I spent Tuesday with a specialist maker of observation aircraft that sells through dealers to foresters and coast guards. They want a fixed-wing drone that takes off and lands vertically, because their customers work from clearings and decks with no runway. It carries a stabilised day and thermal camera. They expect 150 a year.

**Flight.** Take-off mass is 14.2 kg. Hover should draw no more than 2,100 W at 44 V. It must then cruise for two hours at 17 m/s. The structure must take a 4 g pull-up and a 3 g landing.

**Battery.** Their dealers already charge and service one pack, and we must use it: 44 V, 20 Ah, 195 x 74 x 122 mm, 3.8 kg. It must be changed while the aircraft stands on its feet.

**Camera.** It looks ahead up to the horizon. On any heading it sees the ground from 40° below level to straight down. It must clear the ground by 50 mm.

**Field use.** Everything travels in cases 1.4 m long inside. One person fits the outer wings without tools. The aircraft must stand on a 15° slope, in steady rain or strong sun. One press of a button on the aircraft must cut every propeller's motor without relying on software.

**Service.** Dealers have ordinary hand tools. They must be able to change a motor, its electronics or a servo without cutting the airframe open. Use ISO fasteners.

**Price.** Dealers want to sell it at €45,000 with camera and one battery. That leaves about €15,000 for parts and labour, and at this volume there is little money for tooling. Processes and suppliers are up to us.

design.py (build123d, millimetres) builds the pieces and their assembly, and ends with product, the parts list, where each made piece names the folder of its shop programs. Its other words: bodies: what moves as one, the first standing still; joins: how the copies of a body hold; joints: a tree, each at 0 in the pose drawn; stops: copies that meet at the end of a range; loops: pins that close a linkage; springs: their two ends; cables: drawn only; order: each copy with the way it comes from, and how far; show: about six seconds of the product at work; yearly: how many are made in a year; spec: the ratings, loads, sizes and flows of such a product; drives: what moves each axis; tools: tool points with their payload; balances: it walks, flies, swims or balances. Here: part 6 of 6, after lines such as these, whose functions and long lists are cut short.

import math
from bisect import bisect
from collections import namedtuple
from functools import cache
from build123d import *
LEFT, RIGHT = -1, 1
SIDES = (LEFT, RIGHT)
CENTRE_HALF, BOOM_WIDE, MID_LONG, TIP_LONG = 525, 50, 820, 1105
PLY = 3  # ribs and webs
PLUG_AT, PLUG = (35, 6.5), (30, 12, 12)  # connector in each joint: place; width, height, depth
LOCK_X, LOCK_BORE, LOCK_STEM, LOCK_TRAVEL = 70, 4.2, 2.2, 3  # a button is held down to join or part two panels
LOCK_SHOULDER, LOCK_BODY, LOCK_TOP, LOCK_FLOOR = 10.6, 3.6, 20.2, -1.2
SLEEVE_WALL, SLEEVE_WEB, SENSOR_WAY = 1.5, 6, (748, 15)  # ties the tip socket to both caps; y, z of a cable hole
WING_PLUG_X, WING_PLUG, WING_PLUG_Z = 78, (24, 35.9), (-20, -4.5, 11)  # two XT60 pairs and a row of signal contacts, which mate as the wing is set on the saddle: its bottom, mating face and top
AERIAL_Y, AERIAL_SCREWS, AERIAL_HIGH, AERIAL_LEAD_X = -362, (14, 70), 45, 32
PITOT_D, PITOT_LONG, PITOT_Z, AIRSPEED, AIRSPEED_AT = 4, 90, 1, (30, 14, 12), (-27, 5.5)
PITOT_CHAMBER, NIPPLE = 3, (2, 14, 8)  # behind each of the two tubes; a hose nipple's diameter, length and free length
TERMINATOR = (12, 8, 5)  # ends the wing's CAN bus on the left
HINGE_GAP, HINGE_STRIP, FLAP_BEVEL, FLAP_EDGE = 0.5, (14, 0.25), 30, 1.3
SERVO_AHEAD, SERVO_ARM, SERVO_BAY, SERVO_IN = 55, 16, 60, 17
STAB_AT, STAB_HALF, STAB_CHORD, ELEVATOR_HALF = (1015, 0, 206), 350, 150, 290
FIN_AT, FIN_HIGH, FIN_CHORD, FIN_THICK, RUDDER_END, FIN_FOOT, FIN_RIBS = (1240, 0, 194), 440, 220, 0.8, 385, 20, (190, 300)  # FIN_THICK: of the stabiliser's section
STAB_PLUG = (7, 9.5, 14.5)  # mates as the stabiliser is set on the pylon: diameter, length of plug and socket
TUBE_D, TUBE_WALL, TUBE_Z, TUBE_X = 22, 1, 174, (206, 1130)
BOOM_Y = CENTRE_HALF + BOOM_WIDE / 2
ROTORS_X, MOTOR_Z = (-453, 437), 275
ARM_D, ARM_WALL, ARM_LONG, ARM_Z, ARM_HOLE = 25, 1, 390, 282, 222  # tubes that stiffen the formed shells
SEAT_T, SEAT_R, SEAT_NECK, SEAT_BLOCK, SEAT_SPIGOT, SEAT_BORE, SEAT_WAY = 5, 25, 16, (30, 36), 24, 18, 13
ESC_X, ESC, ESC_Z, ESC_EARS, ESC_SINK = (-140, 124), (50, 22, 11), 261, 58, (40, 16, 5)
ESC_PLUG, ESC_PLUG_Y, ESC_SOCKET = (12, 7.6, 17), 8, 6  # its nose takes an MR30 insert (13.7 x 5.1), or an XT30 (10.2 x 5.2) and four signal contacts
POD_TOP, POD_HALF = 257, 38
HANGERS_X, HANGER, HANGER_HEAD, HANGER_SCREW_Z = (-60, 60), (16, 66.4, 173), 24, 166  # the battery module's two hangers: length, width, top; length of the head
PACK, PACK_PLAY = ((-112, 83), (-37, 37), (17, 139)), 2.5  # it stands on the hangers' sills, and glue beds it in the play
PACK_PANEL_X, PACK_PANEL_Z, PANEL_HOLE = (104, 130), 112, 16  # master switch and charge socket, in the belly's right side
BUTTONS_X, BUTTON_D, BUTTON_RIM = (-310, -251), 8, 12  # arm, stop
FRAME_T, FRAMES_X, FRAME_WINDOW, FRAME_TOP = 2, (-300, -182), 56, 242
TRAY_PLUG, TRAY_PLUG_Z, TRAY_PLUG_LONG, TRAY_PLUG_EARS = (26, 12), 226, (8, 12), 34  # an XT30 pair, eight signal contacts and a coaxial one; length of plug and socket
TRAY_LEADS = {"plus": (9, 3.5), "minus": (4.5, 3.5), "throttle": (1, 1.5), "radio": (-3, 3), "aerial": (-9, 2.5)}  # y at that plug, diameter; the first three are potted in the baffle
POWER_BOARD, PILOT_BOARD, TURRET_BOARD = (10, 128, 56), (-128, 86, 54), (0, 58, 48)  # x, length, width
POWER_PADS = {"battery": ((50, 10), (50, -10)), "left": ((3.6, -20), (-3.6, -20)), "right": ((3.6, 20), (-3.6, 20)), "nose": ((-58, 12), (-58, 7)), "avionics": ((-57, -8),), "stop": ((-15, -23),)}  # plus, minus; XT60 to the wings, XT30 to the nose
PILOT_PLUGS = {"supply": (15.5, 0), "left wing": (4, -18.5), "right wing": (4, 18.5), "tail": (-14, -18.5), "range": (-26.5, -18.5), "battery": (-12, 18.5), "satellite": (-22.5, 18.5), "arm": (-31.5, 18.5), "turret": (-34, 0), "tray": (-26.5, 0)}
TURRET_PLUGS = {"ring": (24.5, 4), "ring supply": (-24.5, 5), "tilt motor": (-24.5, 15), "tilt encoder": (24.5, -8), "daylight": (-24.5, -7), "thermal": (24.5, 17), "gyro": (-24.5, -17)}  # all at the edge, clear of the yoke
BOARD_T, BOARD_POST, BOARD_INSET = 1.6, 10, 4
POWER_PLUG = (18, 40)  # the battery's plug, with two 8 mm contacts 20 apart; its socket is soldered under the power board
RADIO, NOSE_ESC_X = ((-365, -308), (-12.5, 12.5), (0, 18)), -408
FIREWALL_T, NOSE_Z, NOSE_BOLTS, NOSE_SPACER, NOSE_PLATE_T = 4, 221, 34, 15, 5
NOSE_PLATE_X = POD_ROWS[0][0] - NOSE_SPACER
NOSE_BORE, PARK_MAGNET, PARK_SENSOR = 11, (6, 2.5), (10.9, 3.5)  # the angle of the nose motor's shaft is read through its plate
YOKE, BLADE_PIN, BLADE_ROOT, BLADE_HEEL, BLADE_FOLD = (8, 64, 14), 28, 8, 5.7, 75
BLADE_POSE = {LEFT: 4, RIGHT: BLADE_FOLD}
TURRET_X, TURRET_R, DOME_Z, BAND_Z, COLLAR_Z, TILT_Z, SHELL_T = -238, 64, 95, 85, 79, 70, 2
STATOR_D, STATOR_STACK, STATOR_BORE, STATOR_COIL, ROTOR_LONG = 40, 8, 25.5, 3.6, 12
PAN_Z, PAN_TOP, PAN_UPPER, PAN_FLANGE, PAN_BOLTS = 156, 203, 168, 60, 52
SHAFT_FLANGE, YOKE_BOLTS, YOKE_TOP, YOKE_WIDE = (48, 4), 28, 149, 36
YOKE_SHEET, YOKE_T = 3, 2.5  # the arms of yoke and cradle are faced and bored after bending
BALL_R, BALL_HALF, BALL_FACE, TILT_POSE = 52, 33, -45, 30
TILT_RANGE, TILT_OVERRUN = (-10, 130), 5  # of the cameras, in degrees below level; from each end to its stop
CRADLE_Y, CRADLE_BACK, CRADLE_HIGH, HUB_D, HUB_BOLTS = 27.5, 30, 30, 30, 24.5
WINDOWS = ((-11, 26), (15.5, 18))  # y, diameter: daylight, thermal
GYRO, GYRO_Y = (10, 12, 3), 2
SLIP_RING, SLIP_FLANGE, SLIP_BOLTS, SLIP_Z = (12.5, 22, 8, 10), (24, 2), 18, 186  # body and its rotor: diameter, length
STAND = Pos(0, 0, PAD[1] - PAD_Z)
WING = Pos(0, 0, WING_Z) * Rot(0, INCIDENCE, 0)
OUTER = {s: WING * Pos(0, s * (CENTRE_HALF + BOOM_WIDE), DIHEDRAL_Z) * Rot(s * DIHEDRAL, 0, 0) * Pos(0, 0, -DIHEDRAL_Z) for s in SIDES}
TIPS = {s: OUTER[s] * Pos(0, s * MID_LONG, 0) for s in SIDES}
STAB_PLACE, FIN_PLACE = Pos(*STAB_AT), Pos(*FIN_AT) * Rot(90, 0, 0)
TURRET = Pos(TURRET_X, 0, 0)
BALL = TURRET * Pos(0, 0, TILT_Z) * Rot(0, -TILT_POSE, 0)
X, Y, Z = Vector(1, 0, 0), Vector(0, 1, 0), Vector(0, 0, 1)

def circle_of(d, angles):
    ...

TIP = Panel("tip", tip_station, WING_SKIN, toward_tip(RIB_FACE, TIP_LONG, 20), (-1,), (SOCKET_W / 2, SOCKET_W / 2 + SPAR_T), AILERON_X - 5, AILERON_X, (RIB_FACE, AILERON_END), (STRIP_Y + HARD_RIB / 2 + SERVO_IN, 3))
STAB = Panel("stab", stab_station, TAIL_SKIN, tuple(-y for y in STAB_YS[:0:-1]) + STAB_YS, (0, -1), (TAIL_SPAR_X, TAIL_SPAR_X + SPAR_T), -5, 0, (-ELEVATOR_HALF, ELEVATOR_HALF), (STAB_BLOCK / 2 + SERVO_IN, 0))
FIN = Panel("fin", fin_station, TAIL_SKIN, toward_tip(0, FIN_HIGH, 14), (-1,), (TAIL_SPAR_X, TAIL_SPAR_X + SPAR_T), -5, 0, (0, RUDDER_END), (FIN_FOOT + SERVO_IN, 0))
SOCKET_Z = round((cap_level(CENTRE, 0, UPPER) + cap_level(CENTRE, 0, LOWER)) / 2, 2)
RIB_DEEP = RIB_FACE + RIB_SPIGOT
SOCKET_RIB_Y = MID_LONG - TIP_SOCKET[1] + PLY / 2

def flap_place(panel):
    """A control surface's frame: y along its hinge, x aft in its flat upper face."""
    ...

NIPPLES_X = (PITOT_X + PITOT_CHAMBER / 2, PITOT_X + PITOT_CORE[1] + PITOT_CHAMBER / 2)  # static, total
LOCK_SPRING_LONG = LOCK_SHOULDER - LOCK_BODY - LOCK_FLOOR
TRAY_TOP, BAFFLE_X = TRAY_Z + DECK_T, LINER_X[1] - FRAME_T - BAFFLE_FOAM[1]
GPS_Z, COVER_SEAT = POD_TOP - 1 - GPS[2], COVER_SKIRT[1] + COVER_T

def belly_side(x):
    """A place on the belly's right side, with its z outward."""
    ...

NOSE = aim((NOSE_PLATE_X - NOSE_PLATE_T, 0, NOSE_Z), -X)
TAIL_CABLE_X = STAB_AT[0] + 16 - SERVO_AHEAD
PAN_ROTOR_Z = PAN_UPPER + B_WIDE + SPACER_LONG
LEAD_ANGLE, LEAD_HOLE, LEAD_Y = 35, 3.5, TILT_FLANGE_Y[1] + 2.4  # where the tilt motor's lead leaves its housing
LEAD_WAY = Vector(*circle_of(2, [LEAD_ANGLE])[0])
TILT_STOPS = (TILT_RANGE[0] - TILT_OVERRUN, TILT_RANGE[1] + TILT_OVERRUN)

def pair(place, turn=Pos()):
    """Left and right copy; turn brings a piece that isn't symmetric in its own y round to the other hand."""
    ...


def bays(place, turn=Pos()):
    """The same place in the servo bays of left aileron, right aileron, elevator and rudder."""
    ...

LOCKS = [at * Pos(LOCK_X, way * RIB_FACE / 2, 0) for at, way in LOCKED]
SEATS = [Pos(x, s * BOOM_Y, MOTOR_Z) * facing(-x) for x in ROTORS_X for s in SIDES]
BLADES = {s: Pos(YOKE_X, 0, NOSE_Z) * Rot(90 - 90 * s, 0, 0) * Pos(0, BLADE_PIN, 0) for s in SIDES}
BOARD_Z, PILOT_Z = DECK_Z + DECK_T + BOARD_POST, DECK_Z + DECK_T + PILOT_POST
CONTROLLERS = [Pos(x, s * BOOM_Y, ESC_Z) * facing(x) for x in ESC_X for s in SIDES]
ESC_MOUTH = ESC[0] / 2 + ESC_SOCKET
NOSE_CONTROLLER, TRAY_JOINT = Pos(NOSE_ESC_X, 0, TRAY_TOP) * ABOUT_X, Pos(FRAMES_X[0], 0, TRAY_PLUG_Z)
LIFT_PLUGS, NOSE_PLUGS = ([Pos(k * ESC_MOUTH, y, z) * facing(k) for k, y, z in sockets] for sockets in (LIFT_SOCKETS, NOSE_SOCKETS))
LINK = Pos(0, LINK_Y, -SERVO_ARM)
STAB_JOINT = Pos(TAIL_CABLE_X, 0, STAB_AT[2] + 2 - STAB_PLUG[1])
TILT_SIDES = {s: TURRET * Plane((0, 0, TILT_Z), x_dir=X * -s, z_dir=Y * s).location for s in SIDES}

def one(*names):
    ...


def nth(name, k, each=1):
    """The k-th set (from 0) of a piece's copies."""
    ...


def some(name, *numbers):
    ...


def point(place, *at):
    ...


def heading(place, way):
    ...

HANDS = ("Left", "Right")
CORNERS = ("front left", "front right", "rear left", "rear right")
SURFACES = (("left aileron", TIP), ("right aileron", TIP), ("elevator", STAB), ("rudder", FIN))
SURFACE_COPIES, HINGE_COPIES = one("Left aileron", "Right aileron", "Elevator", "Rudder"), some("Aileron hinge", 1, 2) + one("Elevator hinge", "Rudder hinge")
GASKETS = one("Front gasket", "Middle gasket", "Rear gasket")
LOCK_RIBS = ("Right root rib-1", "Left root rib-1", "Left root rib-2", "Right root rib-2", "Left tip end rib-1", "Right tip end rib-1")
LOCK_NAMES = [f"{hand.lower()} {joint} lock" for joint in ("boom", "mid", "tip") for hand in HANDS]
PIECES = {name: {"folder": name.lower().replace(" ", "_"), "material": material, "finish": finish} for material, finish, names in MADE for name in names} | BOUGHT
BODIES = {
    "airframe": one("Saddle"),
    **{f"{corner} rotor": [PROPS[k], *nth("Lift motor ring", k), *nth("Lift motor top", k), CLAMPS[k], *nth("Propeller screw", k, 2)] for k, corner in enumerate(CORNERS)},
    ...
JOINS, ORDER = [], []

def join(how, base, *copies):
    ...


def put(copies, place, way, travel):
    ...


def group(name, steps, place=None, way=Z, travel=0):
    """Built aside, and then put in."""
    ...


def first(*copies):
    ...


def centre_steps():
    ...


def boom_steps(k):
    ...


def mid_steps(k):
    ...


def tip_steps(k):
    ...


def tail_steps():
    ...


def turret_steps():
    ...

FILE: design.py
def pod_steps():
    """Every lead of the dry bay is laid and plugged on the open chassis. The nose is wired on the bench, and plugs itself in as it slides home."""
    here, shells = Pos(), one("Right pod shell", "Left pod shell")
    join("glue", "Deck-1", *one("Front frame", "Middle frame", "Saddle", "Tail mount", "Turret well")), join("glue", "Range finder-1", *one("Front frame", "Nose liner")), join("press", "Saddle-1", *nth("Saddle insert", 0, 8))
    join("glue", "Cover rim-1", *one("Front frame", "Middle frame", "Push button", "Stop button")), join("glue", "Rear cover-1", "Satellite receiver-1"), join("glue", "Tail socket-1", *one("Tail mount", "Tail lead socket"))
    join("glue", *shells, *nth("Breather", 0, 2)), join("glue", "Saddle-1", "Wing socket-1"), join("solder", "Power board-1", "Battery socket-1"), join("glue", "Nose motor top-1", "Park magnet-1"), join("glue", "Nose plate-1", "Park sensor-1")
    join("press", "Nose liner-1", *nth("Liner insert", 0, 4)), join("glue", "Tray-1", "Firewall-1"), join("glue", "Baffle-1", *one("Tray", "Baffle gasket", "Tray plug")), join("press", "Nose controller-1", "Motor plug-5", "Sensor plug-1")
    for shell in shells:
        join("glue", shell, *one("Saddle", "Cover rim", "Nose liner", "Turret well", "Front frame", "Middle frame", "Tail mount", "Pod seam strip"))
    tray = [first("Tray-1"), put(["Firewall-1"], here, -X, 10), put(["Baffle-1"], here, X, 95), put(["Baffle gasket-1"], here, X, 95), put(["Tray plug-1"], here, X, 15), put(["Radio-1"], here, Z, 20),
            put(["Nose controller-1"], here, Z, 30), put(nth("Nose controller screw", 0, 2), here, Z, 20), put(nth("Radio screw", 0, 2), here, -Z, 15)]
    mount = [first("Tail socket-1"), put(["Tail lead socket-1"], here, -X, 90), put(["Tail mount-1"], here, -X, 130)]
    chassis = [first("Deck-1"), put(["Middle frame-1"], here, -X, 130), put(["Front frame-1"], here, -X, 10), put(["Tray socket-1"], here, X, 10), put(nth("Tray socket screw", 0, 2), here, X, 10),
               put(["Turret well-1"], here, -Z, 15), put(nth("Standoff", 0, 4) + nth("Long standoff", 0, 4), here, Z, 20), put(["Autopilot board-1"], here, Z, 10),
               *group("power board", [first("Power board-1"), put(["Battery socket-1"], here, -Z, 10)], here, Z, 25),
               put(nth("Board screw", 0, 8), here, Z, 10), *group("turret", turret_steps(), here, -Z, 55), put(nth("Damper screw", 1, 4), here, Z, 10),  # a ball-ended key reaches these four through the top covers
               put(["Range finder-1"], here, -X, 10), put(["Saddle-1"], here, X, 215), *group("tail mount", mount, here, X, 60),
               put(nth("Saddle insert", 0, 8) + ["Wing socket-1"], WING, Z, 20), put(["Cover rim-1"], here, Z, 20), put(one("Push button", "Stop button"), here, Z, 25),
               *group("nose liner", [first("Nose liner-1"), put(nth("Liner insert", 0, 4), here, -X, 10)], here, -Z, 10)]
    drive = [first("Nose plate-1"), put(one(*(f"Nose motor {part}" for part in ("base", "windings", "ring", "top"))), here, -X, 10), put(nth("Nose motor screw", 0, 4) + ["Park magnet-1"], here, X, 15), put(["Park sensor-1"], here, X, 10)]
    yoke = [first("Blade yoke-1"), put(["Folding blade-1"], here, -Y, 15), put(["Folding blade-2"], here, Y, 15), put(["Blade screw-1"], here, -Z, 25), put(["Blade screw-2"], here, Z, 25), put(["Blade nut-1"], here, Z, 10), put(["Blade nut-2"], here, -Z, 10)]
    return [first(shells[0]), put(["Pod seam strip-1"], here, -Y, 20), *group("chassis", chassis, here, -Y, 120), put(shells[1:], here, -Y, 50), *group("tray", tray, here, -X, 170), put(nth("Firewall screw", 0, 4), here, -X, 15),
            put(nth("Breather", 0, 2) + GASKETS, here, Z, 25), put(one("Front cover", "Middle cover"), here, Z, 10), *group("rear cover", [first("Rear cover-1"), put(["Satellite receiver-1"], here, -Z, 10)], here, Z, 20),
            put(nth("Cover screw", 0, 12), here, Z, 15), put(["Motor plug-5", "Sensor plug-1"], here, -X, 20), put(nth("Nose spacer", 0, 4), here, -X, 10), *group("nose motor", drive, here, -X, 15),
            put(nth("Nose plate screw", 0, 4), here, -X, 70), put(["Cowl-1"], here, -X, 90), put(["Cowl screw-1"], here, -Y, 15), put(["Cowl screw-2"], here, Y, 15), *group("blade yoke", yoke, here, -X, 15), put(nth("Blade yoke screw", 0, 2), here, -X, 15)]


def battery_steps():
    here, shells, hangers = Pos(), one("Right belly shell", "Left belly shell"), nth("Hanger", 0, 2)
    for k, hanger in enumerate(hangers):
        join("glue", hanger, "Battery-1", *shells), join("press", hanger, *nth("Hanger insert", k, 2))
    join("glue", hangers[1], "Battery plug-1"), join("glue", *shells, *one("Master switch", "Charge socket")), join("glue", "Belly seam strip-1", *shells)
    right = [first(shells[0]), put(["Belly seam strip-1"], here, -Y, 20), *(put([copy], belly_side(x), Z, 30) for copy, x in zip(one("Master switch", "Charge socket"), PACK_PANEL_X))]
    return [first("Battery-1"), put(hangers[:1], here, -X, 70), put(hangers[1:], here, X, 40), put(some("Hanger insert", 1, 3), here, -Y, 15), put(some("Hanger insert", 2, 4), here, Y, 15), put(["Battery plug-1"], here, Z, 30),
            *group("right belly half", right, here, Y, 60), put(shells[1:], here, -Y, 50)]


ORDER += group("pod", pod_steps()) + group("tail", tail_steps(), Pos(), X, 110) + [put(["Tail screw-1"], Pos(), Z, 35)]
ORDER += group("centre panel", centre_steps(), WING, Z, 30) + [put(nth("Short wing screw", 0, 6) + nth("Long wing screw", 0, 2), WING, Z, 50)]
for k, s in enumerate(SIDES):  # with both booms on, it stands on its three feet for all that follows
    ORDER += group(f"{HANDS[k]} boom", boom_steps(k), WING, Y * s, 140)
for k, s in enumerate(SIDES):
    ORDER += group(f"{HANDS[k]} mid panel", mid_steps(k), OUTER[s], Y * s, 140) + group(f"{HANDS[k]} tip panel", tip_steps(k), OUTER[s], Y * s, 110)
ORDER += group("battery module", battery_steps(), Pos(), -Z, 45) + [put(some("Hanger screw", 1, 3), Pos(), -Y, 20), put(some("Hanger screw", 2, 4), Pos(), Y, 20)]
for k, at in enumerate(LOCKS):
    ORDER += [put(nth(name, k), at, -Z, 30) for name in ("Lock button", "Lock spring", "Lock plug")]

JOINTS, LOOPS, DRIVES = [], [], []


def joint(name, on, place, at, axis, kind="hinge", moves=None, **more):
    JOINTS.append({"name": name, "type": kind, "on": on, "moves": moves or name, "at": point(place, *at), "axis": heading(place, axis), **more})


def drive(name, by, rated, peak, speed):
    DRIVES.append({"joint": name, "by": by, "rated": rated, "peak": peak, "speed": speed, "brake": False})


for k, corner in enumerate(CORNERS):
    joint(f"{corner} rotor", "airframe", SEATS[k], (0, 0, 0), Z)
    drive(f"{corner} rotor", nth("Lift motor windings", k) + nth("Lift motor ring", k), 1.0, 1.7, 6 * 6400)
BLADE_RANGES = {f"{hand.lower()} blade": [-BLADE_POSE[s], BLADE_FOLD - BLADE_POSE[s]] for hand, s in zip(HANDS, SIDES)}
BLADES_OPEN = {name: ends[0] for name, ends in BLADE_RANGES.items()}
joint("nose rotor", "airframe", NOSE, (0, 0, 0), -Z, after=BLADES_OPEN)  # a blade clears the floor by 26; the controller brakes, and parks the yoke level by its angle sensor
drive("nose rotor", one("Nose motor windings", "Nose motor ring"), 0.8, 1.3, 6 * 6000)
for (name, ends), s in zip(BLADE_RANGES.items(), SIDES):  # spinning opens a blade, and the air folds it
    joint(name, "nose rotor", BLADES[s], (0, 0, 0), -Z, range=ends, holds_by="load")
for k, name in enumerate(LOCK_NAMES):
    joint(name, "airframe", LOCKS[k], (0, 0, LOCK_SHOULDER), -Z, "slide", range=[0, LOCK_TRAVEL])
for k, (name, panel) in enumerate(SURFACES):
    throw = {TIP: 31, STAB: 28, FIN: 36}[panel]  # at the servo: 20, 20 and 25 degrees at the surface
    hinge = [*pair(TIPS[RIGHT] * flap_place(TIP)), STAB_PLACE * flap_place(STAB), FIN_PLACE * flap_place(FIN)][k]
    joint(f"{name} servo", "airframe", bays(Pos())[k], (0, 0, 0), Y, moves=f"{name} arm", range=[-throw, throw])
    joint(f"{name} rod", f"{name} arm", bays(LINK)[k], (0, 0, 0), Y)
    joint(name, "airframe", hinge, (0, 0, 0), Y, range=[-FLAP_BEVEL, FLAP_BEVEL], flexes=HINGE_COPIES[k])
    pin = bays(LINK * Pos(SERVO_AHEAD, 0, 0))[k]
    LOOPS.append({"between": [f"{name} rod", name], "at": point(pin, 0, 0, 0), "axis": heading(pin, Y)})
    drive(f"{name} servo", nth("Servo case", k) + nth("Servo arm", k), 0.35, 0.75, 400)
joint("pan", "airframe", TURRET, (0, 0, PAN_Z), Z, moves="turret")
joint("tilt", "turret", TURRET, (0, 0, TILT_Z), -Y, moves="ball", range=[end - TILT_POSE for end in TILT_RANGE])
drive("pan", one("Turret stator", "Turret rotor"), 0.07, 0.1, 120)
drive("tilt", ["Turret stator-2", "Turret rotor-2"], 0.07, 0.1, 120)

# Supply: the 12S pack (44 V, 150 A, its own 150 A fuse and protection) feeds the power board through the 180 A plug and a shunt; it reports its cells and its heat on the payload's CAN bus.
#   The master switch in the belly works the pack's own output switch: with it off, the plug and the whole aircraft are dead. The pack is charged through the socket beside it, in or out of the aircraft.
#   44 V: left wing and right wing, 60 A each at most, to two lift controllers each (30 A, three phases to each motor); nose controller, 25 A. Hover takes 56 A, all five motors at their peak 145 A.
#   12 V 3 A: radio and turret. 7.4 V 4 A: both aileron servos and the airspeed sensor with its compass. A second 7.4 V 4 A: elevator and rudder servos. 5 V 2 A: autopilot, which makes its own 3.3 V.
#   All four are stepped down on the power board, behind a 3 A fuse.
# Stop: the return of all five controllers runs through four transistors on the power board, whose gates are fed only through the closed contact of the rear button. Latched down, it opens that loop and
#   shorts the gates; a loose plug or a broken core cuts the drives too, with no processor in the way. Its ring lamp is lit while they are live, and the autopilot reads the return.
#   The controllers' signal inputs are isolated, so no current finds a way round. The front button arms the autopilot.
# Autopilot: the wing's CAN bus is one line from the terminator in the left middle panel to the one in the airspeed sensor, with the four lift controllers on short stubs; each of these also has its own pulse line,
#   and follows that when the bus falls silent. A second CAN bus, terminated on the autopilot board and the turret board, serves turret and battery.
#   Pulses go to the nose controller and the four servos; serial lines to satellite receiver, range finder and radio.
#   The compass lies in the right wing, 0.7 m from the nearest motor lead. The nose controller reads the park sensor itself.
# Turret: 12 V and data cross the slip ring to the turret board, which drives both torque motors (1 A each) and reads both encoders; the pan motor's and encoder's leads go back through the ring.
#   It holds the line of sight by the gyro that rides behind the cameras. Each camera has its own lead, serial line and video pair, and a switch on the board sends one of the two to the radio.
# White cables are multicore, each with its supply and return; red and black ones are single cores.
CABLES = []
RED, BLACK, WHITE = "red rubber", "black rubber", "white rubber"


def cable(d, finish, *points, body="airframe", in_ball=0):
    """Along straight runs, with every corner bent to three and a half diameters; its first in_ball points tilt with the cameras."""
    points = [STAND.position + Vector(*p) for p in points]
    ways = [(b - a).normalized() for a, b in zip(points, points[1:])]
    through = [(points[0], ways[0])]
    for corner, before, after in zip(points[1:], ways, ways[1:]):
        reach = 3.5 * d * math.tan(math.radians(before.get_angle(after) / 2))
        through += [(corner - before * reach, before), (corner + after * reach, after)]
    through.append((points[-1], ways[-1]))
    CABLES.append({"d": d, "finish": finish, "through": [["ball" if k < 2 * in_ball - 1 else body, [round(v, 2) for v in p], [round(v, 4) for v in way]] for k, (p, way) in enumerate(through)]})


def on(place, *points):
    return [(place * Pos(*p)).position for p in points]


def drop(size, spot, z):
    """From height z down onto a pad or plug of one of the pod's boards."""
    return [(size[0] + spot[0], spot[1], v) for v in (z, (PILOT_Z if size is PILOT_BOARD else BOARD_Z) + BOARD_T)]


def tray_lead(name, finish, x, z, *onward):
    """From a unit on the tray up to the tray's plug, and from its socket on into the dry bay."""
    y, d = TRAY_LEADS[name]
    cable(d, finish, (x, y, z), (x, y, TRAY_PLUG_Z), *on(TRAY_JOINT, (-TRAY_PLUG_LONG[0], y, 0)))
    if onward:
        cable(d, finish, *on(TRAY_JOINT, *((TRAY_PLUG_LONG[1] + run, y, 0) for run in (0, 8))), *onward)


WING_LEADS_X, SOCKET_LEADS_Z = WING_PLUG_X - WING_PLUG[0] / 2, -16.5
NOSE_ESC_TOP, RADIO_TOP = (NOSE_ESC_X + (ESC[0] + ESC_SINK[0]) / 4, TRAY_TOP + ESC[2]), (-335, TRAY_TOP + RADIO[2][1] - 4)
for pole, (name, finish, z) in enumerate((("plus", RED, 219), ("minus", BLACK, 224))):
    cable(6.5, finish, *((HANGERS_X[1], POWER_PADS["battery"][pole][1], v) for v in (PACK[2][1], 155)))
    tray_lead(name, finish, *NOSE_ESC_TOP, (-200, 25, z), (-85, 25, z), *drop(POWER_BOARD, POWER_PADS["nose"][pole], z))
tray_lead("throttle", WHITE, *NOSE_ESC_TOP)
tray_lead("radio", WHITE, *RADIO_TOP, (-255, -6, 231), (-180, -6, 231), *drop(PILOT_BOARD, PILOT_PLUGS["tray"], 231))
tray_lead("aerial", BLACK, *RADIO_TOP, (-255, -12, 222), (-205, -12, 222), (-178, -3, 203), (-80, 0, 203), (-40, 0, 234), *on(WING, (WING_LEADS_X, 0, SOCKET_LEADS_Z)))
cable(2, WHITE, (HANGERS_X[1], 0, PACK[2][1]), (HANGERS_X[1], 0, 155))
cable(2, WHITE, (HANGERS_X[1] - POWER_PLUG[0] / 2, 0, 185), (-68, 0, 185), (-78, 10, 231), (-110, 12, 231), *drop(PILOT_BOARD, PILOT_PLUGS["battery"], 231))
for x, d, long, y in zip(PACK_PANEL_X, (1.5, 3), (26, 18), (0, -10)):  # master switch, charge socket
    for finish, z in ((RED, PACK_PANEL_Z + d), (BLACK, PACK_PANEL_Z - d)):
        end = on(belly_side(x), (0, 0, -long))[0]
        cable(d, finish, (end.X, end.Y, z), (end.X, y, z), (PACK[0][1], y, z))
for k, s in enumerate(SIDES):
    hand, boom = HANDS[k].lower(), lambda *points: [(x, s * (BOOM_Y + y), z) for x, y, z in points]
    front, rear = ([on(at, *((-ESC_MOUTH - ESC_PLUG[0] - run, ESC_PLUG_Y, z) for run in (8, 0))) for z in (-2.3, -5.8, -9)] for at in CONTROLLERS[k::2])
    for pole, (x, y, finish) in enumerate(((32, 6.6, RED), (27, 2.2, BLACK))):
        cable(4, finish, *drop(POWER_BOARD, POWER_PADS[hand][pole], 232 + 6 * pole)[::-1], *on(WING, (WING_LEADS_X, s * (15 - 5 * pole), SOCKET_LEADS_Z)))
        cable(4, finish, *on(WING, (WING_LEADS_X, s * y, 4), (x, s * y, 4), (x, s * (CENTRE_HALF - PLUG[2]), 4)))
        cable(3, finish, *boom((41 - 4 * pole, -13, 262), (41 - 4 * pole, 4 * pole + 1, 262)), *rear[pole])
        cable(3, finish, *boom((28 + 4 * pole, -13, 261), (28 + 4 * pole, 4 * pole - 2, 251), (-50, 4 * pole - 2, 251)), *front[pole])
    cable(3, WHITE, *drop(PILOT_BOARD, PILOT_PLUGS[f"{hand} wing"], 236)[::-1], (-70, s * 14, 236), (0, s * 5, 238), *on(WING, (WING_LEADS_X, s * 5, SOCKET_LEADS_Z)))
    cable(3, WHITE, *on(WING, (WING_LEADS_X, s * 6, 9), (27, s * 6, 9), (27, s * (CENTRE_HALF - PLUG[2]), 9)))
    cable(2.5, WHITE, *boom((44, -13, 265.3), (44, 13, 265.3)))
    cable(1.5, WHITE, *boom((45, -13, 260.5), (45, -6, 258)), *rear[2])
    cable(1.5, WHITE, *boom((25, -13, 262), (25, -5.3, 251), (-50, -5.3, 251)), *front[2])
    cable(2.5, WHITE, *on(OUTER[s], *((31, s * y, PLUG_AT[1]) for y in (PLUG[2], MID_LONG - PLUG[2]))))
    cable(2.5, WHITE, *on(TIPS[s], (PLUG_AT[0], s * PLUG[2], PLUG_AT[1]), (38, s * 285, 5)), *on(bays(Pos())[k], *((x, s * y, z) for x, y, z in ((6, -19, -1.2), (16, -7, -2), (16, 0, -2)))))
for seat, esc in zip(SEATS, CONTROLLERS):
    hole = SEAT_BLOCK[1] + ARM_HOLE
    for z, (x, y), lane in zip((-2.5, -5.5, -8.5), circle_of(3.4, (0, 240, 120)), (0, -2.7, 2.7)):
        cable(2.5, BLACK, *on(esc, (ESC_MOUTH + ESC_PLUG[0], ESC_PLUG_Y, z)), *on(seat, (hole + x, y, ESC_Z + z - MOTOR_Z), (hole + x, y, 8 + x), (200, lane, 7), (75, lane, 7), (45, lane, 2.9), (24, lane, 2.9)))

NOSE_MOTOR_LEAD, PARK_LEAD = (on(NOSE_CONTROLLER * at, (ESC_PLUG[0], 0, 0))[0] for at in NOSE_PLUGS)
cable(5, BLACK, NOSE_MOTOR_LEAD, (NOSE_PLATE_X - NOSE_PLATE_T, 2, NOSE_Z - 15))
cable(1.5, WHITE, *on(NOSE, *((0, 0, -PARK_MAGNET[1] - PARK_SENSOR[1] - run) for run in (0, 6))), PARK_LEAD - X * 7, PARK_LEAD)
cable(3, WHITE, *drop(POWER_BOARD, POWER_PADS["avionics"][0], 230)[::-1], *drop(PILOT_BOARD, PILOT_PLUGS["supply"], 230))
cable(2, WHITE, (-122, 5, GPS_Z), (-122, 5, 238.5), (-140, 5, 238.5), *drop(PILOT_BOARD, PILOT_PLUGS["satellite"], 238.5))
cable(2, WHITE, (FRAMES_X[0], 0, 188), (-286, 0, 188), (-266, -17, 210), (-215, -18, 212), (-185, -18.5, 227), *drop(PILOT_BOARD, PILOT_PLUGS["range"], 227))
for finish, side in ((RED, 0.6), (BLACK, -0.6)):  # the arm button's two cores
    cable(1, finish, *(Vector(p) + Y * side for p in ((BUTTONS_X[0], 0, POD_TOP - 14), (BUTTONS_X[0], 0, 237.5), (-294, 0, 237.5), (-265, 12, 237.5), *drop(PILOT_BOARD, PILOT_PLUGS["arm"], 237.5))))
for side in (0.9, -0.9):  # the stop button's contacts, and its lamp
    cable(1.5, WHITE, *(Vector(p) + Y * side for p in ((BUTTONS_X[1], 0, POD_TOP - 14), (BUTTONS_X[1], 0, 235.5), (-170, -9, 235.5), (-75, -9, 235.5), (-50, -17, 226), *drop(POWER_BOARD, POWER_PADS["stop"][0], 220))))
cable(2.5, BLACK, *on(WING, (WING_LEADS_X, -11, 9), (AERIAL_LEAD_X, -11, 9), (AERIAL_LEAD_X, AERIAL_Y, 9), (AERIAL_LEAD_X, AERIAL_Y, 19.5)))
SENSOR_Y = SOCKET_RIB_Y + PLY / 2
for s, (x, high, z) in zip(SIDES, ((AIRSPEED_AT[0], TERMINATOR[2], 7), (-20, AIRSPEED[2], 9))):
    cable(1.5, WHITE, *on(OUTER[s], *((u, s * y, v) for u, y, v in ((x, SENSOR_Y + high, z), (x, *SENSOR_WAY), (18, *SENSOR_WAY), (27, 775, 7), (27, MID_LONG - PLUG[2], 7)))))
for x, nipple in zip((-38, -30), NIPPLES_X):  # static and total pressure
    cable(3, "clear", *on(OUTER[RIGHT], (x, SENSOR_Y + AIRSPEED[2], 4), (x, 745, 4), *((nipple, MID_LONG - RIB_DEEP - NIPPLE[2] - run, PITOT_Z) for run in (15, 0))))
cable(3, WHITE, *drop(PILOT_BOARD, PILOT_PLUGS["tail"], 228)[::-1], (-125, -28, 228), (-80, -29, 218), (55, -29, 210), (80, -12, 203), (102, 0, TUBE_Z), (TUBE_X[0] - 14, 0, TUBE_Z))
cable(2, WHITE, (TUBE_X[0] + 14, -5, TUBE_Z), (930, -5, TUBE_Z), (TAIL_CABLE_X, 0, TUBE_Z), *on(STAB_JOINT, (0, 0, -STAB_PLUG[2])))
cable(2, WHITE, *((TAIL_CABLE_X, y, STAB_AT[2] - 2) for y in (STAB_PLUG[0] / 2, STAB.servo[0])))
cable(2, WHITE, (TUBE_X[0] + 14, 5, TUBE_Z), (1080, 5, TUBE_Z), (TUBE_X[1], 2, TUBE_Z + 2), (FIN_AT[0] + 16 - SERVO_AHEAD, 2, TUBE_Z + 2), *on(bays(Pos())[3], (16, 0, -2)))
SLIP_TOP, TURRET_BOARD_TOP = SLIP_Z + SLIP_RING[1] + SLIP_FLANGE[1], YOKE_TOP - YOKE_SHEET - BOARD_POST
cable(3.5, WHITE, (TURRET_X, 0, SLIP_TOP), (TURRET_X, 0, 226), *drop(PILOT_BOARD, PILOT_PLUGS["turret"], 226))
cable(1.5, BLACK, *on(TURRET, (-16, 0, PAN_ROTOR_Z + 2 + STATOR_STACK + STATOR_COIL), (-16, 0, 217), (-4.5, 0, 217), (-4.5, 0, SLIP_TOP)))
cable(1.5, WHITE, *on(TURRET, (15.5, 0, PAN_TOP), (15.5, 0, 216), (3, 4, 216), (3, 4, SLIP_TOP)))
for name in ("ring", "ring supply"):  # two flat bands of the slip ring's wires
    x, y = TURRET_PLUGS[name]
    cable(1.5, WHITE, *on(TURRET, *((math.copysign(1.5, x), 0, z) for z in (SLIP_Z - SLIP_RING[3], TURRET_BOARD_TOP + 7)), (x, y, TURRET_BOARD_TOP + 7), (x, y, TURRET_BOARD_TOP)), body="turret")


def from_turret_board(name, out=29):
    x, y = TURRET_PLUGS[name]
    return on(TURRET, (x, y, TURRET_BOARD_TOP), (x, y, TURRET_BOARD_TOP + 8.5), (math.copysign(out - 3.5, x), math.copysign(29, y), TURRET_BOARD_TOP + 2), (math.copysign(out, x), math.copysign(43, y), 105))


cable(1.5, BLACK, *from_turret_board("tilt motor"), *on(TILT_SIDES[RIGHT], *(LEAD_WAY * r + Z * LEAD_Y for r in (34, 18.5))), body="turret")
cable(1.5, WHITE, *from_turret_board("tilt encoder"), *on(TURRET, (25, -46, 86), (6, -46, 86)), body="turret")
cable(1.5, WHITE, *on(TURRET, (0, WINDOWS[0][0] - 15, TILT_Z), (0, -55, TILT_Z), (-20, -51, 84)), *from_turret_board("daylight", 31)[::-1], body="turret", in_ball=1)
cable(1, WHITE, *on(BALL, (CRADLE_BACK + YOKE_SHEET + GYRO[2] / 2, 6, GYRO[0] / 2), (CRADLE_BACK + YOKE_SHEET + GYRO[2] / 2, 6, 24), (0, -26.75, 24), (0, -26.75, 3)),
      *on(TURRET, (0, -53, TILT_Z + 3), (-18, -50, 86)), *from_turret_board("gyro", 28)[::-1], body="turret", in_ball=4)
cable(1.5, WHITE, *on(TURRET, (0, WINDOWS[1][0] + 10.5, TILT_Z), (0, 59.5, TILT_Z), (16, 58.5, 78), (27, 49, 92)), *from_turret_board("thermal")[::-1], body="turret", in_ball=1)

product = {
    "name": "Observation aircraft",
    "yearly": 150,
    "pieces": PIECES,
    "bodies": BODIES,
    "joins": JOINS,
    "joints": JOINTS,
    "loops": LOOPS,
    "stops": [*({"joint": name, "at": at, "between": [*nth("Folding blade", k), "Blade yoke-1"]} for k, (name, ends) in enumerate(BLADE_RANGES.items()) for at in ends),
              *({"joint": name, "at": at, "between": [*nth("Lock button", k), stop]} for k, name in enumerate(LOCK_NAMES) for at, stop in ((0, LOCK_RIBS[k]), (LOCK_TRAVEL, f"Lock plug-{k + 1}"))),
              *({"joint": "tilt", "at": end - TILT_POSE, "between": one("Ball front", "Ball hood")} for end in TILT_STOPS)],
    "springs": [{"copy": f"Lock spring-{k + 1}", "from": ["airframe", point(at, 0, 0, LOCK_FLOOR)], "to": [LOCK_NAMES[k], point(at, 0, 0, LOCK_FLOOR + LOCK_SPRING_LONG)]} for k, at in enumerate(LOCKS)],
    "drives": DRIVES,
    "tools": [{"on": "Ball front-1", "at": point(BALL, BALL_FACE, 0, 0), "payload_kg": 0}],  # the turret is the payload; it carries nothing more
    "balances": True,
    "cables": CABLES,
    "order": ORDER,
    "show": [
        {"move": {f"{corner} rotor": way * 1080 for corner, way in zip(CORNERS, (-1, 1, 1, -1))} | BLADES_OPEN | {"tilt": 55}, "seconds": 2, "steady": True},
        {"move": {"nose rotor": 720, "left aileron servo": 30, "right aileron servo": -30, "elevator servo": -28, "rudder servo": 35, "pan": 150}, "seconds": 1.5, "steady": True},
        {"move": {"nose rotor": 1440, "left aileron servo": -30, "right aileron servo": 30, "elevator servo": 28, "rudder servo": -35, "pan": -120, "tilt": -30}, "seconds": 1.5, "steady": True},
        {"move": {"nose rotor": 2160, "left aileron servo": 0, "right aileron servo": 0, "elevator servo": 0, "rudder servo": 0, "pan": 0, "tilt": 0}, "seconds": 1, "steady": True},
    ],
    "spec": {"grams": 14200, "volts": 44, "watts": 2100,
             "loads": [{"on": "Motor seat-1", "newtons": 65, "way": [0, 0, 1]}, {"on": "Right outer rib-1", "newtons": 90, "way": [0, 0, 1]},  # a rotor at full thrust; a tip panel's lift at 4 g
                       {"on": "Tip spar-2", "newtons": 90, "way": [0, 0, 1], "at": point(TIPS[RIGHT], sum(TIP.spar) / 2, 460, SOCKET_Z)},  # that lift, where it acts
                       {"on": "Landing pad-1", "newtons": 220, "way": [0, 0, 1]}]},  # a main leg in a landing at 3 g
}
